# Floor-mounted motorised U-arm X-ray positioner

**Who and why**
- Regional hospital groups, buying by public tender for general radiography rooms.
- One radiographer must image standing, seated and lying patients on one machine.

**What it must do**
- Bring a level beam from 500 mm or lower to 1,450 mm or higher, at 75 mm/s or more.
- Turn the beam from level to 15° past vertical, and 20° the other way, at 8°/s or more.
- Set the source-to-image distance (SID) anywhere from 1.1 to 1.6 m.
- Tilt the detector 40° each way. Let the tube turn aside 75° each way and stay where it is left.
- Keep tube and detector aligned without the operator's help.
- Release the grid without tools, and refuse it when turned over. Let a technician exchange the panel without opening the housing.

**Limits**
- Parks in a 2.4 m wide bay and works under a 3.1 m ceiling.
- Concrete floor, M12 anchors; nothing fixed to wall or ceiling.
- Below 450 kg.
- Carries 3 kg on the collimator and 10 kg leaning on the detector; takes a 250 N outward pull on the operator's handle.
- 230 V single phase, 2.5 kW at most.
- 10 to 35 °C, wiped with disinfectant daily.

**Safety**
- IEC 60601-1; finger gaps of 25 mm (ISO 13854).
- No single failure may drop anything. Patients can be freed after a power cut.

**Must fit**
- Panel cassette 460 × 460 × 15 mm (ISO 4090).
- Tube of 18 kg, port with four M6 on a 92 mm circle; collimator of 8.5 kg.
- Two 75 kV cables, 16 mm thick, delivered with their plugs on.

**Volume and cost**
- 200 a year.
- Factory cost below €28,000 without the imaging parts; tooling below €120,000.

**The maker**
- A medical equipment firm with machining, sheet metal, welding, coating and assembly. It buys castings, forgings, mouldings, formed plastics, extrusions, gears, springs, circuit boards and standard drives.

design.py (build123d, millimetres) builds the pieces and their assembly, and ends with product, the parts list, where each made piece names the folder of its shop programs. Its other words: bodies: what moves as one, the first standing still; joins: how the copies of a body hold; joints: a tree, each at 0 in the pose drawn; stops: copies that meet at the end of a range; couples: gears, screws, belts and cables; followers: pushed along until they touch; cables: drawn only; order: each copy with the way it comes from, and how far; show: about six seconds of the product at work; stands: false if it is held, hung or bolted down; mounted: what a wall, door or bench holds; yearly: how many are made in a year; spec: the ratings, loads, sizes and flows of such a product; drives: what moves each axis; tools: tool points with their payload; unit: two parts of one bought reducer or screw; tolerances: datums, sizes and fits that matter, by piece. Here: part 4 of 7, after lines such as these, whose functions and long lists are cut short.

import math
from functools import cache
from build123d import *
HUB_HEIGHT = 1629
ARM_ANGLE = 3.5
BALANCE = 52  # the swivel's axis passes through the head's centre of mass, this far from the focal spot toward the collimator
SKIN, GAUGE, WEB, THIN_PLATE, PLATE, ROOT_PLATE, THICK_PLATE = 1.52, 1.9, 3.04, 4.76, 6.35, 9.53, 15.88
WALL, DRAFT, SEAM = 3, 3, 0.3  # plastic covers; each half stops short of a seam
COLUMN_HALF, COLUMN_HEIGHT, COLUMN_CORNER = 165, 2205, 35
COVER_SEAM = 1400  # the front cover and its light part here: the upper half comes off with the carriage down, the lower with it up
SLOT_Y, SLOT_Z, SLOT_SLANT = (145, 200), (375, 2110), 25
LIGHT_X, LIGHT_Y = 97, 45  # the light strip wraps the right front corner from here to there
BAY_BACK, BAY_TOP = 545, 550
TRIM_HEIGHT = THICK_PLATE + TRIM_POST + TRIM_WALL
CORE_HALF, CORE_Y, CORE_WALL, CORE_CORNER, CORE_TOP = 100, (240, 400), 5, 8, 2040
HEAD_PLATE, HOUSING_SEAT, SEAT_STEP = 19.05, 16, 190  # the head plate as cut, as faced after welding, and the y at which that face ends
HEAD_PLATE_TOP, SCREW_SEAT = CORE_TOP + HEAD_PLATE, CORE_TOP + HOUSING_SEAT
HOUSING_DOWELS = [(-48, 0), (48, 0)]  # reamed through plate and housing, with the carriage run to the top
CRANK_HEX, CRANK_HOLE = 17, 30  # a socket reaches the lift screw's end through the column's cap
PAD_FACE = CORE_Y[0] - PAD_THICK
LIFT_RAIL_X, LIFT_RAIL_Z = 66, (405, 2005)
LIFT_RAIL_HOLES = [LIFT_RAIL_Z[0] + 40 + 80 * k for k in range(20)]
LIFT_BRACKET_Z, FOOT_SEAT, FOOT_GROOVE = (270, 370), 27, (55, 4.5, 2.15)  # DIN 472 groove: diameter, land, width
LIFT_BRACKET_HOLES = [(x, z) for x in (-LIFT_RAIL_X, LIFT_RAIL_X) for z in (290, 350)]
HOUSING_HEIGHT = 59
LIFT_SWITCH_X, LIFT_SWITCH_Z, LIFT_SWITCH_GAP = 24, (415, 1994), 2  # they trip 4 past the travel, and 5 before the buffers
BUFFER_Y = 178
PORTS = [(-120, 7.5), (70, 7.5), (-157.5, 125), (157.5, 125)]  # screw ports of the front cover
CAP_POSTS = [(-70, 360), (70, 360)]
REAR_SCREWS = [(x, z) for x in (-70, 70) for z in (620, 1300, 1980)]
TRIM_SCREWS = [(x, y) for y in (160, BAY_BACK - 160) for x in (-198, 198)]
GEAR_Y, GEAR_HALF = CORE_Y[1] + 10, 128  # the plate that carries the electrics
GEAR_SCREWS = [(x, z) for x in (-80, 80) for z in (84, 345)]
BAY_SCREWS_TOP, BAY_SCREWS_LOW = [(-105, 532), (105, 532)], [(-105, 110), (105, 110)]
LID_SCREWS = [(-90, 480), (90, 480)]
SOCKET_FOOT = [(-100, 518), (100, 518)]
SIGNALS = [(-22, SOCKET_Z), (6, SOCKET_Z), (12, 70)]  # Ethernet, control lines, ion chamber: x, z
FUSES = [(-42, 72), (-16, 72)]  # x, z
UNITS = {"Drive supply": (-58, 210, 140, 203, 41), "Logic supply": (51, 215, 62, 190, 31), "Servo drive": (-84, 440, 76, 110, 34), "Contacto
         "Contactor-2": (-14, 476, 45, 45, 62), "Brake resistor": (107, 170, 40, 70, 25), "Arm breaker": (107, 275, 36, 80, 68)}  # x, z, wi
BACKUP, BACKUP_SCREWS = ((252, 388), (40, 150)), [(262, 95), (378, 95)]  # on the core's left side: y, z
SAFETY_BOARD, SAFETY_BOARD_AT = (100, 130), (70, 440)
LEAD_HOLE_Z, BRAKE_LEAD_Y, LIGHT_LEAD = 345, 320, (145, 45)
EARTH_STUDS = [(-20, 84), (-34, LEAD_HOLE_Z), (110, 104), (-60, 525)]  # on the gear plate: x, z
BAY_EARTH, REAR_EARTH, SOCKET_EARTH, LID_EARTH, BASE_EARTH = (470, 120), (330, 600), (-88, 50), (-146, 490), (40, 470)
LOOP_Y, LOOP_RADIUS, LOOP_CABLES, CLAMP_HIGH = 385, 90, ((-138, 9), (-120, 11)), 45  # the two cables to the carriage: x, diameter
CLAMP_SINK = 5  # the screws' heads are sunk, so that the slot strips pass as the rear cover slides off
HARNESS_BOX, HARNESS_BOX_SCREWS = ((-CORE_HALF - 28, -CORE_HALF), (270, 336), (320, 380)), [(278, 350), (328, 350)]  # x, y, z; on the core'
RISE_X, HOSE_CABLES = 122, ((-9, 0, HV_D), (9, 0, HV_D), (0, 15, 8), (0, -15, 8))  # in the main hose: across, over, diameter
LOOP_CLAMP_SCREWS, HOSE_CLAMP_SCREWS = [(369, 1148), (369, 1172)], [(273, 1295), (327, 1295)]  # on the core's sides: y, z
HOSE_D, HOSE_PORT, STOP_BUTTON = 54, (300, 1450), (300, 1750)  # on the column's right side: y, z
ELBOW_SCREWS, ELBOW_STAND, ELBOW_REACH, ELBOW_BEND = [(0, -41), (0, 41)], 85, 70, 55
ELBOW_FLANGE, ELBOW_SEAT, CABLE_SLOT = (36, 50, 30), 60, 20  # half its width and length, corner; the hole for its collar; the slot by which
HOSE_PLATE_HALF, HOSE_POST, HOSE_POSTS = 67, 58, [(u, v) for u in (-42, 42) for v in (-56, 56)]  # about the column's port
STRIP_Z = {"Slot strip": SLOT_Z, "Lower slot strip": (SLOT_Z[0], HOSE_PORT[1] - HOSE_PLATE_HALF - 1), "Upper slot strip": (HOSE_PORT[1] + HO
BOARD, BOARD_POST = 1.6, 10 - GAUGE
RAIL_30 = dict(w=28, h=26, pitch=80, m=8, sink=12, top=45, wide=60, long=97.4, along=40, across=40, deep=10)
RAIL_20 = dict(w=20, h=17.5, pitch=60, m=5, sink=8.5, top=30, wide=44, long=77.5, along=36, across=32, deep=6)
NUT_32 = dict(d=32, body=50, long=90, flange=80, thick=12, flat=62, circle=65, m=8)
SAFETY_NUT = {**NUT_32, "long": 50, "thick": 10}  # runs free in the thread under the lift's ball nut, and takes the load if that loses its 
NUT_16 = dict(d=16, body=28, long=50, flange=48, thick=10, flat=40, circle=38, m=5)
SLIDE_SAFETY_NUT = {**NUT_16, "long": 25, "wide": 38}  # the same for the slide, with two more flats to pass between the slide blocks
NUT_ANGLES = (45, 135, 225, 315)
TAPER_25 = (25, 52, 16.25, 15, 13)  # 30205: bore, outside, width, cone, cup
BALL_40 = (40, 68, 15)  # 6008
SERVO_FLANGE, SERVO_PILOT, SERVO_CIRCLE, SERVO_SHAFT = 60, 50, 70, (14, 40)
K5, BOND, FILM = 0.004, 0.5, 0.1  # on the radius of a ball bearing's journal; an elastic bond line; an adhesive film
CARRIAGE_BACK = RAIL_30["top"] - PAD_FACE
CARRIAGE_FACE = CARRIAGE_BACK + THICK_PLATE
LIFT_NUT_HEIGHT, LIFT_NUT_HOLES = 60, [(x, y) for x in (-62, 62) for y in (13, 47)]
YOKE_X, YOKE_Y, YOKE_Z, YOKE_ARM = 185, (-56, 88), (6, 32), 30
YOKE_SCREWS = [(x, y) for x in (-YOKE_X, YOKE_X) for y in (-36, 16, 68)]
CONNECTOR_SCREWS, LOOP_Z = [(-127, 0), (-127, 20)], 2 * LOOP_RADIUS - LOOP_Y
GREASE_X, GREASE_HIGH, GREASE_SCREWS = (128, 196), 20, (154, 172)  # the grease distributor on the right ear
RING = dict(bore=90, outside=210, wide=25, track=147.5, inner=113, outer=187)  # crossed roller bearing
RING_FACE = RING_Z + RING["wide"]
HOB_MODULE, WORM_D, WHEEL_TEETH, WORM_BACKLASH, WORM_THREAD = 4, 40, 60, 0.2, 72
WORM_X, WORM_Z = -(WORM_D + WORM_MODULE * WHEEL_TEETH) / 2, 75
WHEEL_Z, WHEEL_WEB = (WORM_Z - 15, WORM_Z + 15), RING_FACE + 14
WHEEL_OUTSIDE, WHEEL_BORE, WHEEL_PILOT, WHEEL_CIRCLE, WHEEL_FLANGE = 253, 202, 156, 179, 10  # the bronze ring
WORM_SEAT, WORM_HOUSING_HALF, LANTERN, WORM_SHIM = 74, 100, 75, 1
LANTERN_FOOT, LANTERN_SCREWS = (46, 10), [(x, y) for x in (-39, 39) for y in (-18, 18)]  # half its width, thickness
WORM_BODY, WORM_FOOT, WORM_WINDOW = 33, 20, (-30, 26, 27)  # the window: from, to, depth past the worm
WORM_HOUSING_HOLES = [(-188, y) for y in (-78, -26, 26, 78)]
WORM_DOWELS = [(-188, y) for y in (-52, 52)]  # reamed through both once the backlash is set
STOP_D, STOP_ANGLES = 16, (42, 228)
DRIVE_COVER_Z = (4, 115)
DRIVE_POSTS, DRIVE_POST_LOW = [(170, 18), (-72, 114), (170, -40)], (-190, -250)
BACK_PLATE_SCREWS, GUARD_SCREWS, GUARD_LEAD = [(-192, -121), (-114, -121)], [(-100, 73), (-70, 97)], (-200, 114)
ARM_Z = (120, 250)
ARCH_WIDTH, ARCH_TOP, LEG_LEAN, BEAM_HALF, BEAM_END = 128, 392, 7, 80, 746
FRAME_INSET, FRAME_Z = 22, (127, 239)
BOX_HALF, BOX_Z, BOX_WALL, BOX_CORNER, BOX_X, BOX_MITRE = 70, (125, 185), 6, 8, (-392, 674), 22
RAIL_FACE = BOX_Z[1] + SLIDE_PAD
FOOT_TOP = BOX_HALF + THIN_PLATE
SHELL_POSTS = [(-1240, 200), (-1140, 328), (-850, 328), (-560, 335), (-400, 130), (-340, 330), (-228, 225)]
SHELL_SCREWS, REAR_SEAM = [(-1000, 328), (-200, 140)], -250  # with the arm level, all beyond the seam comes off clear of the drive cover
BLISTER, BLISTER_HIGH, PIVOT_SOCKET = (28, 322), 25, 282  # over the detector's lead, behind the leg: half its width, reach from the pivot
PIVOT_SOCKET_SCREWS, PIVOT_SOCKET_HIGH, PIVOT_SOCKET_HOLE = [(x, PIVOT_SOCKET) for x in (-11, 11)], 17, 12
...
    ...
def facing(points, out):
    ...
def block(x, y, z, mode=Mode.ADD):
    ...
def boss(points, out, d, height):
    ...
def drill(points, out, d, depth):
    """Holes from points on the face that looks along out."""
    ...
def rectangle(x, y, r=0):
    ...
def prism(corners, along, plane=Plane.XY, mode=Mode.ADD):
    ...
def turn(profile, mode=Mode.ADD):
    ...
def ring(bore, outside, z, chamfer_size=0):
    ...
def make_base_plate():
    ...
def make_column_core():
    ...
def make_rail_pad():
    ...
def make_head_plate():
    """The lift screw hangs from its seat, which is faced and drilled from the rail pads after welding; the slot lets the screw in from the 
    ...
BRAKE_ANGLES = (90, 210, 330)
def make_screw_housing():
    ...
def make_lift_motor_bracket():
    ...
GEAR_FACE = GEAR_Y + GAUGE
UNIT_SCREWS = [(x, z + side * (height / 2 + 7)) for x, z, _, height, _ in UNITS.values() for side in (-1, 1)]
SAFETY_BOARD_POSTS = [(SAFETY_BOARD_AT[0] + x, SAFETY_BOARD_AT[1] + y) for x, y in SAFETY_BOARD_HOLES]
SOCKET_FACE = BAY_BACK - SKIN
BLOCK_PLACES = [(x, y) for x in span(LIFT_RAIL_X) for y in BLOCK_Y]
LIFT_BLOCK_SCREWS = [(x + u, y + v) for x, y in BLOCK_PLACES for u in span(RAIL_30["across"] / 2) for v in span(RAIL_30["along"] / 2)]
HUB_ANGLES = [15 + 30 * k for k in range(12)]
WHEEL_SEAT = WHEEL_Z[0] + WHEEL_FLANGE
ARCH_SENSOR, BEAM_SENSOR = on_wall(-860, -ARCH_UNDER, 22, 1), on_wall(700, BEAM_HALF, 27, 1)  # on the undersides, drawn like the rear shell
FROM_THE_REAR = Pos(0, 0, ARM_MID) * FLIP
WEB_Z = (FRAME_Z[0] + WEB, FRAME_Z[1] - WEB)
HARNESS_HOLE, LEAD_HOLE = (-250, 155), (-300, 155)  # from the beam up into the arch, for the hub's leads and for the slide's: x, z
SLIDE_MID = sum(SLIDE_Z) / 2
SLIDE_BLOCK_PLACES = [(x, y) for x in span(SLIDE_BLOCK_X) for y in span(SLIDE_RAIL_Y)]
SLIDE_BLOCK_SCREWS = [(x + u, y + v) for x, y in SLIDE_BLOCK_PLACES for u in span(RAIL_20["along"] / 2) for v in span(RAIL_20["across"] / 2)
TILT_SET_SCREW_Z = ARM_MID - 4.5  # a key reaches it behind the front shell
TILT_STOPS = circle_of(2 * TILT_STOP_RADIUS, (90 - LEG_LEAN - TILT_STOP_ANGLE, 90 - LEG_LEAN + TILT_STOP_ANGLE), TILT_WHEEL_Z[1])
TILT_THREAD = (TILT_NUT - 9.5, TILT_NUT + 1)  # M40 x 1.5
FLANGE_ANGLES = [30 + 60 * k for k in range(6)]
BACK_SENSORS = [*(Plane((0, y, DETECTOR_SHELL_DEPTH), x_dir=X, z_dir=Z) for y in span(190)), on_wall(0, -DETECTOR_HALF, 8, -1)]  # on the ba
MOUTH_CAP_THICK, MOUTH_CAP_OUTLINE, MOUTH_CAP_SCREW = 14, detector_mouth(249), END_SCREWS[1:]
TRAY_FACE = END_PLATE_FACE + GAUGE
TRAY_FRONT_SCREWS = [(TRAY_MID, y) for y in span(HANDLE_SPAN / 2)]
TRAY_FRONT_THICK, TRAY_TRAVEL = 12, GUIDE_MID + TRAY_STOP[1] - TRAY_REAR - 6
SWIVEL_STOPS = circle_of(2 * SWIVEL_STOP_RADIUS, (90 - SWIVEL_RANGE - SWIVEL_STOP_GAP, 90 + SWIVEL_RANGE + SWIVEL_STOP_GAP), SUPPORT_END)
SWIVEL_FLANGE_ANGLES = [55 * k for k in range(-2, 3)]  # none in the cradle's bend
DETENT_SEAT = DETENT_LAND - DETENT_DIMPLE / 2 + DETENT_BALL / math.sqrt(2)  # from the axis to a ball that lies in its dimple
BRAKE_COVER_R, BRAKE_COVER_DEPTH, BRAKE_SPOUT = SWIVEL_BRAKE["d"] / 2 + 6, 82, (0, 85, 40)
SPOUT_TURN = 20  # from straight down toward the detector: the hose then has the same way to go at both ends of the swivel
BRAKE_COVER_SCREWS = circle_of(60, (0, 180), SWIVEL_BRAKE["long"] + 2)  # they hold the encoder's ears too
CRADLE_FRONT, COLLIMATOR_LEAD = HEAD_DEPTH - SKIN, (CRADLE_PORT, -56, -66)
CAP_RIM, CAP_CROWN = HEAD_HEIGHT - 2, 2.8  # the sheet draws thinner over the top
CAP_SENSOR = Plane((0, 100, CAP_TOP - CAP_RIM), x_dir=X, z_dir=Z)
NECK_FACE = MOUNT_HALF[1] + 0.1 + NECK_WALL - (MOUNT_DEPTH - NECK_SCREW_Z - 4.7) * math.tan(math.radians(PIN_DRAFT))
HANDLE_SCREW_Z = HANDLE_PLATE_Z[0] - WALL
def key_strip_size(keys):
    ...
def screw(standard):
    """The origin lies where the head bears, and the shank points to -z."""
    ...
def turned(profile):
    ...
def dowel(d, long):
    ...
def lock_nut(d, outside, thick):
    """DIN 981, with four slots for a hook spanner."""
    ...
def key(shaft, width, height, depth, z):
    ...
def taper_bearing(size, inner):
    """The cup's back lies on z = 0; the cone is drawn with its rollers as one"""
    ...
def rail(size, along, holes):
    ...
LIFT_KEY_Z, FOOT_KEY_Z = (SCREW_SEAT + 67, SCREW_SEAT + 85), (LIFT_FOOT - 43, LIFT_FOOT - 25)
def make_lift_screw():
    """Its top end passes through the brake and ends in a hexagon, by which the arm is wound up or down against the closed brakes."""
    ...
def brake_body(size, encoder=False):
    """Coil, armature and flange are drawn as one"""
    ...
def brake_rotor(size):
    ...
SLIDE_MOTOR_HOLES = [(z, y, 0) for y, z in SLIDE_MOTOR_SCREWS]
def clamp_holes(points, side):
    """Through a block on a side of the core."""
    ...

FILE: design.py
def make_carriage_connector():
    """The two flexing cables end in its plugs; the leads to the rotation motor and through the hub are plugged into its top."""
    with BuildPart() as piece:
        block((-CORE_HALF - CLAMP_HIGH - 2, -108), (-10, 30), (LOOP_Z - 11, CARRIAGE_BACK))
        drill(on_z(CONNECTOR_SCREWS, CARRIAGE_BACK), Z, 5, 12)
        for x, d in LOOP_CABLES:
            boss([(x, -10, LOOP_Z)], -Y, d + 6, 35)
    return piece.part


def make_harness_box():
    with BuildPart() as piece:
        block(*HARNESS_BOX)
        drill(on_x(HARNESS_BOX_SCREWS, -CORE_HALF), X, CLEAR[5], HARNESS_BOX[0][1] - HARNESS_BOX[0][0])
    return piece.part


def make_hose_clamp():
    with BuildPart() as piece:
        block((CORE_HALF, CORE_HALF + CLAMP_HIGH), (HOSE_PORT[0] - 35, HOSE_PORT[0] + 35), (1280, 1310))
        clamp_holes(HOSE_CLAMP_SCREWS, 1)
        for across, over, d in HOSE_CABLES:
            drill([(RISE_X - over, HOSE_PORT[0] + across, 1310)], Z, d + 0.2, 30)
    return piece.part


def make_grommet():
    return turned([(21, -GAUGE - 3), (28, -GAUGE - 3), (28, -GAUGE), (25.2, -GAUGE), (25.2, 0), (28, 0), (28, 3), (21, 3)])


def make_hose_elbow():
    """Its flange lies on z = 0 and the hose leaves along -y. Its two hinged halves close round the cables, and are drawn as one"""
    with BuildPart() as elbow:
        prism(rectangle(span(ELBOW_FLANGE[0]), span(ELBOW_FLANGE[1]), ELBOW_FLANGE[2]), (0, 10))
        turn([(HOSE_D / 2 + 0.5, 0), (HOSE_D / 2 + 0.5, -THIN_PLATE - 2, 1.5), (ELBOW_SEAT / 2 - 0.2, -THIN_PLATE - 2), (ELBOW_SEAT / 2 - 0.2, 0)])  # a flared collar lines the plate's hole
        for d, mode in ((HOSE_D + 8, Mode.ADD), (HOSE_D + 1, CUT)):
            with BuildLine(Plane.YZ) as way:
                FilletPolyline((0, 0), (0, ELBOW_STAND), (-ELBOW_REACH, ELBOW_STAND), radius=ELBOW_BEND)
            with BuildSketch() as section:
                Circle(d / 2)
            sweep(section.sketch, way.line, mode=mode)
        drill(on_z(ELBOW_SCREWS, 0), -Z, 4, 9)
    return elbow.part


def make_cable_grip():
    """Slit to each of its holes. The elbow's halves squeeze it onto the four cables, so that nothing behind it is pulled or moves."""
    with BuildPart() as piece:
        turn(ring(0, HOSE_D + 1.4, (0, 13), 0.5))
        for across, over, d in HOSE_CABLES:
            drill([(across, over, 13)], Z, d, 13)
    return piece.part


def make_cap_plug():
    r = CRANK_HOLE / 2
    return turned([(0, -THIN_PLATE), (r + 0.15, -THIN_PLATE, 0.6), (r + 0.15, 0), (r + 2, 0), (r + 2, 1, 0.5), (0, 1)])


def cable_bush(hole, long):
    """Soft, and a little larger than its hole; the collar lies on z = 0."""
    return turned([(hole / 2 - 2, -long), (hole / 2 + 0.15, -long, 0.6), (hole / 2 + 0.15, 0), (hole / 2 + 2, 0), (hole / 2 + 2, 1.5), (hole / 2 - 2, 1.5)])


def make_earth_lug():
    with BuildPart() as piece:
        prism(rectangle((-4.7, 12), span(4.7), 4.6), (0, 0.8))
        boss([(9, 0, 2.8)], X, 5.5, 12)
        drill([(0, 0, 0.8)], Z, 5.3, 0.8)
    return piece.part


def make_swivel_encoder():
    with BuildPart() as piece:
        turn(ring(0, 40, (0, 17)))
        prism(rectangle(span(36), span(6), 5), (0, 2))
        drill([(0, 0, 17)], Z, 18.1, 17)
        drill(on_z(BRAKE_COVER_SCREWS, 2), Z, CLEAR[4], 2)
    return piece.part


def make_encoder_rotor():
    """The hollow shaft with its code disc and clamp ring."""
    return turned([(SWIVEL_STUB / 2, 0.5, 0.3), (9, 0.5), (9, 17), (11, 17), (11, 22), (SWIVEL_STUB / 2, 22)])


def make_stop_button():
    return turned([(0, -42), (10, -42), (10, -14), (11, -14), (11, 0), (15, 0), (15, 10), (9, 10), (9, 18), (20, 18), (20, 26, 4), (0, 29)])


def buffer(d, high, stud, long):
    return turned([(0, -long), (stud / 2, -long), (stud / 2, 0), (d / 2, 0), (d / 2, high, 2), (0, high)])


PLUNGER_FACE = DETENT_SEAT - DETENT_LAND - 0.7


def make_detent_plunger():
    """The origin is the middle of its ball, which drops into the swivel shaft's dimples."""
    r = DETENT_BALL / 2
    return turned([(0, PLUNGER_FACE - 24), (8, PLUNGER_FACE - 24, 1), (8, PLUNGER_FACE, 1), (r + 0.05, PLUNGER_FACE), (r + 0.05, -r - 2.8), (0, -r - 2.8)])


def make_detent_ball():
    with BuildPart() as piece:
        Sphere(DETENT_BALL / 2)
    return piece.part


def make_junction_box():
    wide, high, deep = JUNCTION_SIZE
    with BuildPart() as piece:
        block(span_of(JUNCTION_AT[0], wide / 2), span_of(JUNCTION_AT[1], high / 2), (-deep, 0))
        drill(on_z(JUNCTION_SCREWS, 0), Z, CLEAR[4], deep)
    return piece.part


def make_pivot_socket():
    """Drawn with the detector's plug in it; its collar takes its own lead through the arch's back plate."""
    with BuildPart() as piece:
        prism(rectangle(span(16), span_of(PIVOT_SOCKET, 14), 3), (-PIVOT_SOCKET_HIGH, 0))
        boss([(0, PIVOT_SOCKET - 14, -9)], -Y, 12, 35)
        boss([(0, PIVOT_SOCKET, 0)], Z, PIVOT_SOCKET_HOLE, 4)
        drill(on_z(PIVOT_SOCKET_SCREWS, 0), Z, CLEAR[4], PIVOT_SOCKET_HIGH)
    return piece.part


def proximity_switch(d, long):
    """The sensing face lies on z = 0."""
    return turned([(0, -long), (d / 2, -long, 0.5), (d / 2, 0, 0.5), (0, 0)])


def slab(x, y, z):
    with BuildPart() as piece:
        block(x, y, z)
    return piece.part


def make_flat_panel():
    half, back = PANEL[0] / 2, TRAY_X + GAUGE
    with BuildPart() as piece:
        prism(rectangle(span(half), span(half), 8), (back, back + PANEL[1]), Plane.YZ)
        drill(on_x(PANEL_SCREWS, back), -X, 3, 6)
    return piece.part


def make_grid():
    """Its frame has tapered corners that find the grooves, a rib that keeps it from going in the wrong way round, and a lip for the fingers."""
    half, top, front = GUIDE_Y[0] + GROOVE - 0.5, GRID_X + 4, END_PLATE_FACE
    with BuildPart() as piece:
        prism([(6 - half, GRID_END), (half - 6, GRID_END), (half, GRID_END + 20), (half, front), (-half, front), (-half, GRID_END + 20)], (GRID_X, top), Plane.YZ)
        for x, side in ((GRID_X, 1), (top, -1)):
            for y in ((GUIDE_Y[0] - 4, half), (-half, 4 - GUIDE_Y[0])):
                prism([(x, GRID_END), (x + side * 1.6, GRID_END), (x, GRID_END + 12)], y, Plane.XZ, CUT)
        block((top, top + 4.5), GRID_RIB_Y, (GRID_END + 20, front))
        block((GRID_X - 1, GRID_X + 9), span(247), (front, front + 15))  # its grip strip
        prism([(GRID_X + 9, front + 15), (GRID_X + 9, front + 33), (GRID_X - 5, front + 33), (GRID_X - 5, front + 30), (GRID_X + 6, front + 30), (GRID_X + 6, front + 15)], span(GRID_LIP / 2), Plane.XZ)
    return piece.part


def make_grid_catch():
    """Its floating poles hold the steel edge of the grid's frame."""
    with BuildPart() as piece:
        block(CATCH_X, CATCH_Y, (ROOT_Z + ROOT_PLATE, GRID_END))
        drill(on_z(CATCH_SCREWS, ROOT_Z + ROOT_PLATE), -Z, 4, 9)
    return piece.part

def make_panel_dock():
    """Its sprung nose carries the contacts that meet the panel's edge."""
    with BuildPart() as piece:
        block((PAN_FACE, 8), span(32), (-261, -241))
        block((TRAY_X + GAUGE + 2, TRAY_X + GAUGE + PANEL[1] - 2), span(22), (-241, -PANEL[0] / 2))
        drill(on_x(DOCK_SCREWS, PAN_FACE), -X, 4, 11)
    return piece.part


def make_collision_sensor():
    with BuildPart() as piece:
        prism(rectangle(span(9), span(15), 4), (0, 2.5))
    return piece.part


def flat_sensor():
    with BuildPart() as piece:
        prism(rectangle(span(20), span(6), 3), (0, 2.5))
    return piece.part


def make_detector_face():
    with BuildPart() as piece:
        prism(rectangle(span(FACE_PANEL / 2), span(FACE_PANEL / 2), 14), (0, FACE_THICK))
    return piece.part


TUBE_END, PLUG_STAND, PLUG_REACH = CAP_TOP - CAP_CROWN, 28, 36


def make_hv_plug():
    """Its stem lies below z = 0, and its cable leaves along +x."""
    with BuildPart() as piece:
        turn([(0, -HORN_BORE[1]), (HORN_BORE[0] / 2, -HORN_BORE[1], 1), (HORN_BORE[0] / 2, 0), (31, 0), (31, 10, 1), (18, 10), (18, PLUG_STAND + 18, 5), (0, PLUG_STAND + 18)])
        boss([(0, 0, PLUG_STAND)], X, 26, PLUG_REACH)
    return piece.part


def make_xray_tube():
    """The anode's axis is y, the port looks along -x, and the two high-voltage receptacles stand at the back."""
    r = TUBE_D / 2
    with BuildPart() as piece:
        boss([(0, 12 - TUBE_END, 0)], Y, TUBE_D, 2 * TUBE_END - 24)
        chamfer(piece.edges().filter_by(GeomType.CIRCLE), 6)
        boss([(0, -45, 0)], Y, TUBE_D + 6, 90)  # the trunnion ring
        boss([(-r + 25, 0, 0)], -X, 110, -CRADLE_PORT - r + 25)
        boss([(0, y, HORN_Z) for y in span(HORN_Y)], Z, 62, 66)
        drill([(0, y, HORN_Z) for y in span(HORN_Y)], -Z, *HORN_BORE)
        drill([(CRADLE_PORT, 0, 0)], -X, 56, 14)
        drill(on_x(circle_of(TUBE_PORT_CIRCLE, NUT_ANGLES), CRADLE_PORT), -X, 6, 12)
        for side in (-1, 1):
            boss([(0, side * (TUBE_END - 12), z) for z in CAP_SCREWS], Y * side, 14, 12)
            drill([(0, side * TUBE_END, z) for z in CAP_SCREWS], Y * side, 4, 10)
    return piece.part


def make_collimator():
    back, (high, deep) = CRADLE_PORT - CRADLE_THICK, COLLIMATOR_HALF
    with BuildPart() as piece:
        prism(rectangle(span(high), span(deep), 16), (COLLIMATOR_X + 10, -HEAD_HALF - 3), Plane.YZ)
        block((-HEAD_HALF - 3, back), span(70), span(104))
        for z in span(deep - 16):  # accessory rails
            block((COLLIMATOR_X, COLLIMATOR_X + 10), span(high - 12), (z - 6, z + 6))
        prism(rectangle(span(80), span(80), 6), (COLLIMATOR_X + 10, COLLIMATOR_X + 14), Plane.YZ, CUT)  # the light field's window
        boss([(COLLIMATOR_SPOUT[0], -high, COLLIMATOR_SPOUT[1])], -Y, HOSE_D + 6, 14)
        drill(on_x(COLLIMATOR_SCREWS, back), X, 6, 12)
    return piece.part


def make_touchscreen():
    face = CONSOLE_Z[2] - 4
    with BuildPart() as piece:
        block(span(SCREEN[0] / 2 + 9), span(SCREEN[1] / 2 + 12), (face - 24, face - BOND))
        prism(rectangle(span(SCREEN[0] / 2), span(SCREEN[1] / 2), 2), (face - BOND, face + 2.5))
    return piece.part


def make_screen_tape():
    face = CONSOLE_Z[2] - 4
    with BuildPart() as piece:
        block(span(SCREEN[0] / 2 + 6), span(SCREEN[1] / 2 + 11), (face - BOND, face))
        block(span(SCREEN[0] / 2 + 1), span(SCREEN[1] / 2 + 1), (face - BOND, face), CUT)
    return piece.part


def key_strip(keys):
    with BuildPart() as piece:
        prism(key_strip_size(keys), (0, 1))
        with Locations((0, 0, 1)):
            with GridLocations(KEY_PITCH, 1, keys[0], 1):
                Cone(8, 6.5, 1.6, align=LOW)
    return piece.part


KNOB_Z = CONSOLE_Z[2] - 0.5


def make_knob_encoder():
    with BuildPart() as piece:
        Box(12, 12, 7, align=LOW)
        boss([(0, 0, 7)], Z, 7, 8)
        drill([(0, 0, 15)], Z, 6.05, 11)
    return piece.part


def make_knob_shaft():
    return dowel(6, KNOB_Z + 12 - KEY_BOARD_Z - BOARD - 4)


# ================================================================ where everything sits
def placed(frame, points, out=Z):
    return [frame * place for place in facing(points, out)]


def both_sides(frame, spots):
    return [place for side in (-1, 1) for place in placed(frame, *spots(side))]


COLUMN = Location()
CROSSWISE = Plane.YZ.location  # z along the beam
FROM_BEHIND = lambda x, y, z: Plane((x, y, z), x_dir=-X, z_dir=Y).location
HOUSING = LIFT_AXIS * Pos(0, 0, SCREW_SEAT)
LIFT_BRACKET = LIFT_AXIS * Pos(0, 0, LIFT_BRACKET_Z[0])
LIFT_NUT = LIFT_AXIS * Pos(0, 0, HUB_HEIGHT)
SAFETY_NUT_SEAT = LIFT_NUT * Pos(0, 0, -NUT_32["thick"] - SAFETY_NUT["thick"]) * FLIP
LIFT_BRAKE_SEAT = HOUSING * Pos(0, 0, HOUSING_HEIGHT)
WORM_HOUSING = CARRIAGE * Pos(WORM_X, 0, WORM_Z)
WORM_CAP = WORM_AXIS * Pos(0, 0, WORM_HOUSING_HALF)
LANTERN_SEAT = WORM_AXIS * Rot(0, 180, 0) * Pos(0, 0, WORM_HOUSING_HALF)
ROTATION_MOTOR = WORM_AXIS * Pos(0, 0, -WORM_HOUSING_HALF - LANTERN)
WORM_TURN = Rot(0, 0, 90 + WHEEL_TEETH * ARM_ANGLE)
PINION = PIVOT * Pos(circle_of(2 * TILT_CENTRES, [90 - LEG_LEAN])[0]) * Rot(0, 0, 270 - LEG_LEAN - (0.5 - (90 - LEG_LEAN) * TILT_TEETH / 360 % 1) * 360 / PINION_TEETH)
DRIVE_PLATE = ARM * Pos(BOX_X[1], 0, 0) * CROSSWISE
TAIL_BLOCK = ARM * Pos(SLIDE_TAIL_X[0], 0, RAIL_FACE) * CROSSWISE
SLIDE_BRAKE_SEAT = TAIL_BLOCK * Pos(0, SLIDE_SCREW_Z - RAIL_FACE, 0) * Rot(0, 180, 0)
SLIDE_NUT = BLOCKS * Pos(0, 0, SLIDE_SCREW_Z) * CROSSWISE
SLIDE_SAFETY_SEAT = SLIDE_NUT * Pos(0, 0, NUT_BLOCK_X[0] - NUT_16["thick"] - SLIDE_SAFETY_NUT["thick"]) * FLIP
SLIDE_MOTOR = MOTOR_AXIS * Pos(0, 0, BOX_X[1] + MOTOR_SEAT)
PULLEYS = [axis * Pos(0, 0, PULLEY_X) for axis in (SLIDE_AXIS, MOTOR_AXIS)]
SWIVEL_BRAKE_SEAT = SWIVEL * Pos(0, 0, SLIDE_Z[0]) * Rot(0, 180, 0)
DETENTS = [SWIVEL * Rot(0, 0, a) * Pos(0, -DETENT_SEAT, DETENT_Z) * Rot(-90, 0, 0) for a in (0, 180)]
BRAKE_COVER = SWIVEL * Pos(0, 0, SLIDE_Z[0]) * Rot(0, 0, -SPOUT_TURN) * FLIP
EARTHS = [  # the piece, its face under the lug, and how thick the metal is there
    *(("Gear plate", FROM_BEHIND(x, GEAR_FACE, z) * Rot(0, 0, -90 if x > 0 else 0), GAUGE) for x, z in EARTH_STUDS),
    ("Bay cover", Plane((SKIN - COLUMN_HALF, *BAY_EARTH), x_dir=Z, z_dir=X).location, SKIN),
    ("Rear cover", Plane((SKIN - COLUMN_HALF, *REAR_EARTH), x_dir=-Z, z_dir=X).location, SKIN),
    ("Socket plate", Plane((SOCKET_EARTH[0], SOCKET_FACE - GAUGE, SOCKET_EARTH[1]), x_dir=X, z_dir=-Y).location, GAUGE),
    ("Bay lid", Plane((*LID_EARTH, BAY_TOP), x_dir=-Y, z_dir=-Z).location, WEB),
    ("Tube hose plate", HEAD * Pos(*HEAD_EARTH, HOSE_SEAT + THIN_PLATE) * Rot(0, 0, -90), THIN_PLATE),
    ("Beam", ARM * Pos(*BEAM_EARTH, BOX_Z[0] + BOX_WALL) * Rot(0, 0, 180), BOX_WALL)]
EARTH_NUMBER = {piece: k + 1 for k, (piece, _, _) in enumerate(EARTHS)}
BASE_LUG = Pos(*BASE_EARTH, THICK_PLATE)
SAFETY_BOARD_SEAT = FROM_BEHIND(SAFETY_BOARD_AT[0], GEAR_FACE + BOARD_POST, SAFETY_BOARD_AT[1])
KEY_BOARD_SEAT = HEAD * Pos(KNOB_X, 0, KEY_BOARD_Z)
KNOBS = [HEAD * Pos(KNOB_X, y, 0) for y in span(KNOB_Y)]
COLUMN_ELBOW = Plane((CORE_HALF + HOSE_POST + THIN_PLATE, *HOSE_PORT), x_dir=Y, z_dir=X).location
HEAD_ELBOW = HEAD * Pos(*HEAD_PORT, HOSE_SEAT) * Rot(0, 180, 0)
HV_PLUGS = [HEAD * Pos(0, y, HORN_Z) * Rot(0, 0, math.degrees(math.atan2(HEAD_PORT[1] - y, HEAD_PORT[0] - math.copysign(HOSE_CABLES[0][0], y)))) * FLIP for y in span(HORN_Y)]
STOP_BUTTONS = [Pos(COLUMN_HALF, *STOP_BUTTON) * ALONG_X, HEAD * Pos(HEAD_HALF, *HEAD_STOP_BUTTON) * ALONG_X]
TUBE_CAPS = [HEAD * Pos(0, side * CAP_RIM, 0) * Rot(-90 * side, 0, 0) for side in (-1, 1)]
DETECTOR_FRONT, DETECTOR_BACK = (DETECTOR * Plane((DETECTOR_MID, 0, 0), x_dir=Z, z_dir=out).location for out in (X, -X))
LATCH = DETECTOR * Pos(TRAY_MID, TRAY_KNOB_Y, TRAY_FACE + TRAY_FRONT_THICK)
GUARDS = [  # the piece that carries a guard sensor, and its place
    *(("Detector back shell", DETECTOR_BACK * seat.location) for seat in BACK_SENSORS),
    ("Leg rear shell", ARM * FROM_THE_REAR * ARCH_SENSOR.offset(FILM).location), ("Beam cover", ARM * FROM_THE_REAR * BEAM_SENSOR.location),
    *((name, cap * CAP_SENSOR.location) for name, cap in zip(("Lower tube cap", "Upper tube cap"), TUBE_CAPS)),
    ("Collimator", HEAD * Plane((COLLIMATOR_X + 10, 14 - COLLIMATOR_HALF[0], 0), x_dir=Z, z_dir=-X).location)]
TAPER_LOW, TAPER_HIGH = Pos(0, 0, TAPER_25[2]) * FLIP, Pos(0, 0, 47 - TAPER_25[2])
WORM_BEARINGS = [WORM_AXIS * side * Pos(0, 0, WORM_SEAT + TAPER_25[2]) * FLIP for side in (FLIP, Location())]
TILT_BEARINGS = [PIVOT * Pos(0, 0, z) for z in (TILT_SEATS[0] - BALL_40[2], TILT_SEATS[1])]
SLIDE_BEARINGS = [SLIDE_AXIS * Pos(0, 0, x) for x in (BOX_X[1], DRIVE_PLATE_FACE - 8)]

# name: (hole, length, the piece that it sits in, place of its collar)
BUSHES = {
    "Light lead bush": (9.5, WALL, "Front cover", Pos(LIGHT_LEAD[0], LIGHT_Y + 6, LIGHT_LEAD[1]) * FRONT),
    "Core bush": (24, CORE_WALL, "Column core", FROM_BEHIND(0, CORE_Y[1], LEAD_HOLE_Z)),
    "Gear plate bush": (24, 4, "Gear plate", FROM_BEHIND(0, GEAR_FACE, LEAD_HOLE_Z)),
    "Head plate bush": (40, 20, "Head plate", Pos(0, BRAKE_LEAD_Y, HEAD_PLATE_TOP)),
    "Guard bush": (14, 4, "Drive guard", CARRIAGE * Pos(*GUARD_LEAD, YOKE_Z[1] + GAUGE)),
    "Beam bush": (24, 11, "Beam", ARM * Pos(HARNESS_HOLE[0], FOOT_TOP, HARNESS_HOLE[1]) * Rot(-90, 0, 0)),
    "Beam lead bush": (24, 11, "Beam", ARM * Pos(LEAD_HOLE[0], FOOT_TOP, LEAD_HOLE[1]) * Rot(-90, 0, 0)),
    "Tilt shaft bush": (22, 8, "Tilt shaft", PIVOT * Pos(0, 0, TILT_THREAD[0]) * FLIP),
    "Cradle bush": (24, 9, "Tube cradle", placed(HEAD, [COLLIMATOR_LEAD], X)[0]),
    "Mount bush": (24, 19, "Console mount", HEAD * Pos(0, 0, HEAD_DEPTH + MOUNT_FLOOR)),
    "Handle plate bush": (24, 6, "Handle plate", HEAD * Pos(0, 0, HANDLE_PLATE_Z[0]) * FLIP),
}

PLACES = {
    **{name: [place] for name, (*_, place) in BUSHES.items()},
    "Earth stud": [face * Pos(0, 0, -thick) for _, face, thick in EARTHS],
    "Earth lug": [face for _, face, _ in EARTHS] + [BASE_LUG],
    "Earth lock washer": [face * Pos(0, 0, 0.8) for _, face, _ in EARTHS] + [BASE_LUG * Pos(0, 0, 0.8)],
    "Earth nut": [face * Pos(0, 0, 2) for _, face, _ in EARTHS],
    "Guard sensor": [place for _, place in GUARDS],
    "Stop button": STOP_BUTTONS,
    "Stop button nut": [button * Pos(0, 0, -SKIN - 4) for button in STOP_BUTTONS],
    "Grease nipple": placed(WORM_HOUSING, [(-WORM_BODY, 0, 0)], -X) + placed(CARRIAGE, [(GREASE_X[1], YOKE_Y[1] + GREASE_HIGH / 2, CARRIAGE_BACK + THICK_PLATE / 2)], X),
    "Gear plate rivet nut": placed(COLUMN, on_y(UNIT_SCREWS, GEAR_FACE) + on_y(BAY_SCREWS_TOP, SOCKET_FACE), Y) + placed(COLUMN, on_z(LID_SCREWS, BAY_TOP)),
    "Socket plate rivet nut": placed(COLUMN, on_y(BAY_SCREWS_LOW, SOCKET_FACE), Y),
    "Drive back rivet nut": placed(CARRIAGE, on_z([DRIVE_POST_LOW], YOKE_Z[1] + GAUGE)),
    "Arch rivet nut": placed(ARM, on_z(SHELL_SCREWS, FRAME_Z[0]), -Z),
    "Spine rivet nut": [place for y in span(SPINE_Y) for screws, x, out in ((PAN_SCREWS, SPINE_X[1], X), (SPINE_SCREWS, SPINE_X[0], -X)) for place in placed(DETECTOR, on_x([s for s in screws if s[0] == y], x), out)],
    "Base trim": [COLUMN, Pos(0, BAY_BACK, 0) * Rot(0, 0, 180)],
    "Fuse holder": placed(COLUMN, on_y(FUSES, SOCKET_FACE), Y),
    "Fuse holder nut": placed(COLUMN, on_y(FUSES, SOCKET_FACE - GAUGE), -Y),
    "Rail pad": [Pos(x, PAD_FACE, 0) for x in span(LIFT_RAIL_X)],
    "Lift rail": [Plane((x, PAD_FACE, 0), x_dir=Z, z_dir=-Y).location for x in span(LIFT_RAIL_X)],
    "Lift block": [CARRIAGE * Pos(x, y, -PAD_FACE) * Rot(0, 0, 90) for x, y in BLOCK_PLACES],
    "Lift bearing cup": [HOUSING * TAPER_LOW, HOUSING * TAPER_HIGH],
    "Lift bearing cone": [HOUSING * TAPER_LOW, HOUSING * TAPER_HIGH],
    "Lift buffer": [Pos(0, BUFFER_Y, LIFT_BRACKET_Z[1]), Pos(0, BUFFER_Y, CORE_TOP) * FLIP],
    "Lift limit switch": placed(COLUMN, [(LIFT_SWITCH_X, LIFT_SWITCH_GAP - CARRIAGE_BACK, z) for z in LIFT_SWITCH_Z], -Y),
    "Lift switch nut": placed(COLUMN, [(LIFT_SWITCH_X, CORE_Y[0], z) for z in LIFT_SWITCH_Z], -Y),
    "Cover dowel": placed(COLUMN, on_z(PORTS, 1)),
    "Cap post": placed(COLUMN, on_z(CAP_POSTS, HEAD_PLATE_TOP)),
    "Trim post": placed(COLUMN, on_z(TRIM_SCREWS, THICK_PLATE)),
    "Gear plate post": placed(COLUMN, on_y(GEAR_SCREWS, CORE_Y[1]), Y),
    "Board post": placed(COLUMN, on_y(SAFETY_BOARD_POSTS, GEAR_Y), Y),
    **{name: [Pos(side * (COLUMN_HALF - SKIN), SLOT_Y[1], sum(z) / 2) * Rot(0, 90 + 90 * side, 0)] for (name, z), side in zip(STRIP_Z.items(), (-1, 1, 1))},
    "Seam dowel": placed(COLUMN, on_z(PORTS, COVER_SEAM - 18)),
    "Housing dowel": placed(HOUSING, on_z(HOUSING_DOWELS, 14), -Z),
    "Hose plate post": placed(COLUMN_ELBOW, on_z(HOSE_POSTS, -THIN_PLATE - HOSE_POST)),
    "Contactor": [FROM_BEHIND(x, GEAR_FACE, z) for name, (x, z, *_) in UNITS.items() if name.startswith("Contactor")],
    "Cable grip": [elbow * Pos(0, -ELBOW_BEND - 1, ELBOW_STAND) * FRONT for elbow in (COLUMN_ELBOW, HEAD_ELBOW)],
    "Signal socket": placed(COLUMN, on_y(SIGNALS, SOCKET_FACE), Y),
    "Signal socket nut": placed(COLUMN, on_y(SIGNALS, SOCKET_FACE - GAUGE), -Y),
    "Hose elbow": [COLUMN_ELBOW, HEAD_ELBOW],
    "Worm bearing cup": WORM_BEARINGS,
    "Worm bearing cone": WORM_BEARINGS,
    "Rotation stop pin": placed(HUB, circle_of(WHEEL_CIRCLE, STOP_ANGLES, WHEEL_SEAT)),
    "Worm housing dowel": placed(CARRIAGE, on_z(WORM_DOWELS, YOKE_Z[1] - 12)),
    "Drive cover post": placed(CARRIAGE, on_z(DRIVE_POSTS, YOKE_Z[1])),
    "Shell post": placed(ARM, on_z(SHELL_POSTS, WEB_Z[0])),
    "Shell pad": placed(ARM, on_z(SHELL_POSTS + SHELL_SCREWS, ARM_Z[0] + WALL)),
    "Slide rail pad": [ARM * Pos(0, 0, BOX_Z[1]), ARM * Pos(0, 0, RAIL_FACE) * FLIP],
    "Slide rail": [ARM * Pos(0, y, RAIL_FACE) for y in span(SLIDE_RAIL_Y)],
    "Slide block": [BLOCKS * Pos(x, y, RAIL_FACE) for x, y in SLIDE_BLOCK_PLACES],
    "Slide bearing outer ring": SLIDE_BEARINGS,
    "Slide bearing inner ring": SLIDE_BEARINGS,
    "Beam end lug": [DRIVE_PLATE * Pos(y, z, 0) for y, z in END_LUG_PLACES],
    "Drive plate dowel": placed(DRIVE_PLATE, on_z(END_LUG_PLACES, DRIVE_PLATE_THICK - 35)),
    "Slide buffer": placed(ARM, [(SLIDE_TAIL_X[1], TAIL_BUFFER_Y, SLIDE_MID)], X) + placed(ARM, [(BOX_X[1], 0, SLIDE_MID)], -X),
    "Slide limit switch": placed(ARM, on_z(SLIDE_SWITCH, RAIL_FACE + 3.3)),
    "Slide switch nut": placed(ARM, on_z(SLIDE_SWITCH, BOX_Z[1] - BOX_WALL), -Z),
    "Pulley": PULLEYS,
    "Tilt bearing outer ring": TILT_BEARINGS,
    "Tilt bearing inner ring": TILT_BEARINGS,
    "Tilt stop pin": placed(PIVOT, on_z(TILT_STOPS, TILT_WHEEL_Z[0])),
    "Detector spine": [DETECTOR * Pos(0, y, 0) for y in span(SPINE_Y)],
    "Detector guide": [DETECTOR * Pos(0, 0, GUIDE_MID) * side for side in (Location(), FLIP)],
    "Guide tape": [DETECTOR * Pos(DETECTOR_X[1] - WALL, side * sum(GUIDE_Y) / 2, GUIDE_MID) for side in (1, -1)],
    "Mouth cap": [DETECTOR * Pos(DETECTOR_MID, 0, END_PLATE_FACE) * Rot(0, 0, a) * Pos(-DETECTOR_MID, 0, 0) for a in (0, 180)],
    "Tray buffer": placed(DETECTOR, [(TRAY_STOP[0], y, TRAY_REAR) for y in span(GUIDE_Y[0] - 5.5)], -Z),
    "Detent plunger": DETENTS,
    "Detent ball": DETENTS,
    "High-voltage plug": HV_PLUGS,
    "Swivel stop pin": placed(SWIVEL, on_z(SWIVEL_STOPS, SUPPORT_END - SWIVEL_STOP_DEPTH)),
    "Head cover post": placed(HEAD, on_z(HEAD_POSTS, CRADLE_BACK), -Z),
    "Knob encoder": [knob * Pos(0, 0, KEY_BOARD_Z + BOARD) for knob in KNOBS],
    "Knob shaft": [knob * Pos(0, 0, KEY_BOARD_Z + BOARD + 4) for knob in KNOBS],
    "Collimator knob": [knob * Pos(0, 0, KNOB_Z) for knob in KNOBS],
}

# name: (standard, body, places)
SCREWS = {
    "Lift rail screw": ("ISO4762 M8x25", "column", placed(COLUMN, [(x, PAD_FACE - RAIL_30["h"] + RAIL_30["sink"], z) for x in span(LIFT_RAIL_X) for z in LIFT_RAIL_HOLES], -Y)),
    "Screw housing screw": ("ISO4762 M8x30", "column", placed(HOUSING, circle_of(80, NUT_ANGLES, -HOUSING_SEAT), -Z)),
    "Lift brake screw": ("ISO4762 M6x70", "column", placed(LIFT_BRAKE_SEAT, circle_of(LIFT_BRAKE["circle"], BRAKE_ANGLES, LIFT_BRAKE["long"]))),
    "Motor bracket screw": ("ISO4762 M8x30", "column", placed(COLUMN, on_y(LIFT_BRACKET_HOLES, PAD_FACE - 20), -Y)),
    "Lift motor screw": ("ISO4762 M5x20", "column", placed(LIFT_BRACKET, circle_of(SERVO_CIRCLE, NUT_ANGLES, -10), -Z)),
    "Cable clamp screw": ("ISO4762 M5x45", "column", placed(COLUMN, on_x(LOOP_CLAMP_SCREWS, CLAMP_SINK - CORE_HALF - CLAMP_HIGH), -X) + placed(COLUMN, on_x(HOSE_CLAMP_SCREWS, CORE_HALF + CLAMP_HIGH - CLAMP_SINK), X)),
    "Backup unit screw": ("ISO4762 M5x45", "column", placed(COLUMN, on_x(BACKUP_SCREWS, CLAMP_SINK - CORE_HALF - CLAMP_HIGH), -X)),
    "Harness box screw": ("ISO4762 M5x35", "column", placed(COLUMN, on_x(HARNESS_BOX_SCREWS, HARNESS_BOX[0][0]), -X)),
    "Base earth screw": ("ISO7380 M5x12", "column", [BASE_LUG * Pos(0, 0, 2)]),
    "Gear plate screw, thread lock": ("ISO7380 M5x8", "column", placed(COLUMN, on_y(GEAR_SCREWS, GEAR_FACE), Y)),
    "Unit screw, thread lock": ("ISO7380 M4x12", "column", placed(COLUMN, on_y(UNIT_SCREWS, GEAR_FACE + 2), Y)),
    "Safety board screw": ("ISO7380 M3x6", "column", placed(COLUMN, on_y(SAFETY_BOARD_POSTS, GEAR_FACE + BOARD_POST + BOARD), Y)),
    "Socket plate screw": ("ISO7380 M5x12", "column", placed(COLUMN, on_z(SOCKET_FOOT, THICK_PLATE + GAUGE))),
    "Bay cover screw": ("ISO7380 M4x10", "column", placed(COLUMN, on_y(BAY_SCREWS_TOP + BAY_SCREWS_LOW, BAY_BACK), Y)),
    "Bay lid screw": ("ISO7380 M4x12", "column", placed(COLUMN, on_z(LID_SCREWS, BAY_TOP + WEB))),
    "Rear cover screw": ("ISO7380 M5x8", "column", placed(COLUMN, on_y(REAR_SCREWS, CORE_Y[1] + SKIN), Y)),
    "Trim screw": ("ISO7380 M4x12", "column", placed(COLUMN, on_z(TRIM_SCREWS, TRIM_HEIGHT))),
    "Column cap screw": ("ISO10642 M5x16", "column", placed(COLUMN, on_z(PORTS + CAP_POSTS, COLUMN_HEIGHT))),
    "Column elbow screw": ("ISO7380 M4x12", "column", placed(COLUMN_ELBOW, on_z(ELBOW_SCREWS, -THIN_PLATE), -Z)),
    "Column hose plate screw": ("ISO10642 M5x16", "column", placed(COLUMN_ELBOW, on_z(HOSE_POSTS, 0))),
    "Lift block screw": ("ISO4762 M8x25", "carriage", placed(CARRIAGE, on_z(LIFT_BLOCK_SCREWS, CARRIAGE_FACE))),
    "Connector screw": ("ISO4762 M5x25", "carriage", placed(CARRIAGE, on_z(CONNECTOR_SCREWS, CARRIAGE_FACE))),
    "Distributor screw": ("ISO4762 M4x30", "carriage", placed(CARRIAGE, [(x, YOKE_Y[1] + GREASE_HIGH, CARRIAGE_BACK + THICK_PLATE / 2) for x in GREASE_SCREWS], Y)),
    "Lift nut screw": ("ISO4762 M8x35", "carriage", placed(SAFETY_NUT_SEAT, circle_of(NUT_32["circle"], NUT_ANGLES))),
    "Nut bracket screw": ("ISO4762 M10x35", "carriage", placed(CARRIAGE, on_z(LIFT_NUT_HOLES, CARRIAGE_FACE + 20))),
    "Yoke screw": ("ISO4762 M10x35", "carriage", placed(CARRIAGE, on_z(YOKE_SCREWS, CARRIAGE_BACK), -Z)),
    "Ring screw": ("ISO4762 M8x30", "carriage", placed(CARRIAGE, circle_of(RING["outer"], 12, RING_FACE - 8.6))),
    "Worm housing screw": ("ISO4762 M8x35", "carriage", placed(CARRIAGE, on_z(WORM_HOUSING_HOLES, YOKE_Z[1] + WORM_FOOT))),
    "Worm cap screw": ("ISO4762 M5x20", "carriage", placed(WORM_CAP, circle_of(SERVO_CIRCLE, NUT_ANGLES, 10))),
    "Lantern screw": ("ISO4762 M6x20", "carriage", placed(LANTERN_SEAT, on_z(LANTERN_SCREWS, LANTERN_FOOT[1]))),
    "Rotation motor screw": ("ISO4762 M5x20", "carriage", placed(ROTATION_MOTOR, circle_of(SERVO_CIRCLE, NUT_ANGLES, -10), -Z)),
    "Drive back screw, thread lock": ("ISO7380 M5x8", "carriage", placed(CARRIAGE, on_z(BACK_PLATE_SCREWS + GUARD_SCREWS, YOKE_Z[1] + GAUGE))),
    "Drive cover screw": ("ISO7380 M4x12", "carriage", placed(CARRIAGE, on_z(DRIVE_POSTS + [DRIVE_POST_LOW], DRIVE_COVER_Z[1]))),
    "Worm wheel screw, thread lock": ("ISO10642 M8x25", "arm", placed(HUB, circle_of(WHEEL_CIRCLE, 12, WHEEL_Z[0]), -Z)),
    "Hub screw": ("ISO4762 M8x120", "arm", placed(ARM, circle_of(RING["inner"], HUB_ANGLES, BOX_Z[0] + BOX_WALL))),
    "Weight screw": ("ISO10642 M6x16", "arm", placed(ARM, on_z(WEIGHT_SCREWS, BOX_Z[0]), -Z)),
    "Slide rail screw": ("ISO4762 M5x20", "arm", placed(ARM, [(x, y, RAIL_FACE + RAIL_20["h"] - RAIL_20["sink"]) for y in span(SLIDE_RAIL_Y) for x in SLIDE_RAIL_HOLES])),
    "Tail block screw": ("ISO4762 M6x60", "arm", placed(ARM, [(sum(SLIDE_TAIL_X) / 2, y, RAIL_FACE + TAIL_HEIGHT) for y in span(TAIL_SCREW_Y)])),
    "Slide brake screw": ("ISO4762 M3x40", "arm", placed(SLIDE_BRAKE_SEAT, circle_of(SLIDE_BRAKE["circle"], BRAKE_ANGLES, SLIDE_BRAKE["long"]))),

    "Drive plate screw": ("ISO4762 M6x35", "arm", placed(DRIVE_PLATE, on_z(DRIVE_PLATE_SCREWS, DRIVE_PLATE_THICK))),
    "Slide motor screw": ("ISO4762 M4x16", "arm", placed(SLIDE_MOTOR, on_z(SLIDE_MOTOR_HOLES, DRIVE_PLATE_THICK - MOTOR_SEAT))),
    "Rear cheek screw, thread lock": ("ISO7380 M6x16", "arm", placed(LEG, on_z(REAR_CHEEK_SCREWS, FRAME_Z[0]), -Z)),
    "Front cheek screw, thread lock": ("ISO7380 M6x16", "arm", placed(LEG, on_z(FRONT_CHEEK_SCREWS, FRAME_Z[1]))),
    "Tilt motor screw": ("ISO10642 M5x20", "arm", placed(LEG, on_z(GEARMOTOR_SCREWS, REAR_CHEEK_Z[0]), -Z)),
    "Rear shell screw": ("ISO7380 M4x16", "arm", placed(ARM, on_z(SHELL_SCREWS, ARM_Z[0]), -Z)),
    "Shell post screw": ("ISO7380 M4x20", "arm", placed(ARM, on_z(SHELL_POSTS, ARM_Z[0]), -Z)),
    "Junction box screw": ("ISO4762 M4x40", "arm", placed(ARM, on_z(JUNCTION_SCREWS, WEB_Z[1] - JUNCTION_SIZE[2]), -Z)),
    "Pivot socket screw": ("ISO7380 M4x20", "arm", placed(LEG, on_z(PIVOT_SOCKET_SCREWS, FRAME_Z[0] - PIVOT_SOCKET_HIGH), -Z)),
    "Beam cover screw": ("ISO7380 M4x10", "arm", placed(ARM, on_z(COVER_SCREWS, ARM_Z[0]), -Z)),
    "End cap screw": ("ISO4762 M4x12", "arm", placed(DRIVE_PLATE, on_z(END_CAP_POSTS, DRIVE_PLATE_THICK + WALL))),
    "Screw pulley set screw, thread lock": ("ISO4026 M4x6", "slide screw", placed(PULLEYS[0], [(0, PULLEY_FLAT + 6, 4)], Y)),
    "Motor pulley set screw, thread lock": ("ISO4026 M4x6", "slide motor", placed(PULLEYS[1], [(0, PULLEY_FLAT + 6, 4)], Y)),
    "Slide block screw": ("ISO4762 M5x20", "slide", placed(BLOCKS, on_z(SLIDE_BLOCK_SCREWS, SLIDE_Z[1] - 5.4))),
    "Nut block screw": ("ISO4762 M5x25", "slide", placed(BLOCKS, on_z(NUT_BLOCK_SCREWS, SLIDE_Z[1] - 5.4))),
    "Slide nut screw": ("ISO4762 M5x30", "slide", placed(SLIDE_SAFETY_SEAT, circle_of(NUT_16["circle"], NUT_ANGLES))),
    "Support screw": ("ISO10642 M8x35", "slide", placed(SWIVEL, circle_of(SUPPORT_CIRCLE, 6, SLIDE_Z[0]), -Z)),
    "Swivel brake screw": ("ISO4762 M6x65", "slide", placed(SWIVEL_BRAKE_SEAT, circle_of(SWIVEL_BRAKE["circle"], BRAKE_ANGLES, SWIVEL_BRAKE["long"]))),
    "Brake cover screw": ("ISO7380 M4x35", "slide", placed(BRAKE_COVER, on_z(BRAKE_COVER_SCREWS, BRAKE_COVER_DEPTH))),
    "Tilt wheel set screw, thread lock": ("ISO4026 M6x10", "detector", placed(PIVOT, [(0, -30, TILT_SET_SCREW_Z)], -Y)),
    "Root screw": ("ISO10642 M6x20", "detector", placed(DETECTOR, circle_of(FLANGE_CIRCLE, FLANGE_ANGLES, ROOT_Z + ROOT_PLATE))),
    "Grid catch screw": ("ISO7380 M4x16", "detector", placed(DETECTOR, on_z(CATCH_SCREWS, ROOT_Z), -Z)),
    "Pan screw": ("ISO10642 M4x12", "detector", placed(DETECTOR, on_x(PAN_SCREWS, PAN_FACE), X)),
    "Guide screw, thread lock": ("ISO7380 M4x12", "detector", placed(DETECTOR, on_x(GUIDE_SCREWS, SPINE_X[1]), -X)),
    "Dock screw": ("ISO7380 M4x12", "detector", placed(DETECTOR, on_x(DOCK_SCREWS, SPINE_X[1]), -X)),
    "Detector back screw": ("ISO7380 M4x12", "detector", placed(DETECTOR, on_x(SPINE_SCREWS, DETECTOR_X[0]), -X)),
    "Mouth cap screw": ("ISO10642 M4x25", "detector", placed(DETECTOR, on_z(END_SCREWS, END_PLATE_FACE + MOUTH_CAP_THICK))),
    "Tray stop screw, thread lock": ("ISO7380 M6x30", "detector", both_sides(DETECTOR, lambda side: ([(TRAY_STOP[0], side * GUIDE_Y[1], GUIDE_MID + TRAY_STOP[1])], Y * side))),
    "Panel screw": ("ISO7380 M3x6", "tray", placed(DETECTOR, on_x(PANEL_SCREWS, TRAY_X), -X)),
    "Tray handle screw": ("ISO7380 M5x25", "tray", placed(DETECTOR, on_z(TRAY_FRONT_SCREWS, END_PLATE_FACE), -Z)),
    "Cradle screw": ("ISO4762 M6x20", "head", placed(HEAD, circle_of(FLANGE_CIRCLE, SWIVEL_FLANGE_ANGLES, CRADLE_BACK + CRADLE_THICK, (-BALANCE, 0)))),
    "Head weight screw, thread lock": ("ISO10642 M6x20", "head", placed(HEAD, on_z(HEAD_WEIGHT_SCREWS, CRADLE_FRONT))),
    "Tube screw": ("ISO10642 M6x20", "head", placed(HEAD, on_x(circle_of(TUBE_PORT_CIRCLE, NUT_ANGLES), CRADLE_PORT - CRADLE_THICK), -X)),
    "Collimator screw": ("ISO4762 M6x20", "head", placed(HEAD, on_x(COLLIMATOR_SCREWS, CRADLE_PORT), X)),
    "Head back screw": ("ISO7380 M4x8", "head", placed(HEAD, on_z(HEAD_BACK_SCREWS, -HEAD_DEPTH), -Z)),
    "Head elbow screw": ("ISO7380 M4x12", "head", placed(HEAD_ELBOW, on_z(ELBOW_SCREWS, -THIN_PLATE), -Z)),
    "Tube hose plate screw, thread lock": ("ISO10642 M4x12", "head", placed(HEAD, on_z(HEAD_POSTS, HOSE_SEAT), -Z)),
    "Tube cap screw": ("ISO7380 M4x12", "head", both_sides(HEAD, lambda side: ([(0, side * CAP_TOP, z) for z in CAP_SCREWS], Y * side))),
    "Mount screw": ("ISO4762 M5x16", "head", placed(HEAD, on_z(MOUNT_SCREWS, HEAD_DEPTH + MOUNT_FLOOR))),
    "Neck screw": ("ISO7380 M5x12", "head", placed(HEAD, [(x, NECK_FACE, HEAD_DEPTH + NECK_SCREW_Z) for x in NECK_SCREWS], Y)),
    "Stub screw": ("ISO4762 M6x20", "head", placed(HEAD, [(x, -MOUNT_HALF[1], HEAD_DEPTH + NECK_SCREW_Z) for x in NECK_SCREWS], -Y)),
    "Console screw": ("TAPPING 3.5x13", "head", placed(HEAD, on_z(CONSOLE_SCREWS[2:], CONSOLE_Z[1] - WALL), -Z)),
    "Handle plate screw": ("ISO4762 M4x8", "head", placed(HEAD, on_z(CONSOLE_SCREWS[:2], HANDLE_SCREW_Z), -Z)),
    "Key board screw": ("TAPPING 2.9x9.5", "head", placed(HEAD * Pos(KNOB_X, 0, 0), on_z(KEY_BOARD_HOLES, KEY_BOARD_Z), -Z)),
    "Knob set screw": ("ISO4026 M4x12", None, [knob * facing([(0, -15, KNOB_Z + 7)], -Y)[0] for knob in KNOBS]),
}
PLACES.update({name: places for name, (_, _, places) in SCREWS.items()})


def copies(name, piece=None):
    piece = piece or screw(SCREWS[name][0])
    return [place * piece for place in PLACES[name]]


if __name__ == "__main__":
    assembly = Compound(children=[
        COLUMN * make_base_plate(),  # Base plate-1
        COLUMN * make_column_core(),  # Column core-1
        *copies("Rail pad", make_rail_pad()),  # Rail pad
        Pos(0, 0, CORE_TOP) * make_head_plate(),  # Head plate-1
        *copies("Lift rail", rail(RAIL_30, LIFT_RAIL_Z, LIFT_RAIL_HOLES)),  # Lift rail
        HOUSING * make_screw_housing(),  # Screw housing-1
        *copies("Housing dowel", dowel(6, 30)),  # Housing dowel
        *copies("Lift bearing cup", taper_bearing(TAPER_25, False)),  # Lift bearing cup
        *copies("Lift bearing cone", taper_bearing(TAPER_25, True)),  # Lift bearing cone
        LIFT_AXIS * make_lift_screw(),  # Lift ball screw-1
        HOUSING * Pos(0, 0, 47) * lock_nut(25, 38, 8),  # Lift lock nut-1
        LIFT_AXIS * key(20, 6, 6, 3.5, LIFT_KEY_Z),  # Lift brake key-1
        LIFT_BRAKE_SEAT * brake_body(LIFT_BRAKE),  # Lift brake-1
        LIFT_BRAKE_SEAT * brake_rotor(LIFT_BRAKE),  # Lift brake rotor-1
        LIFT_BRACKET * make_lift_motor_bracket(),  # Lift motor bracket-1
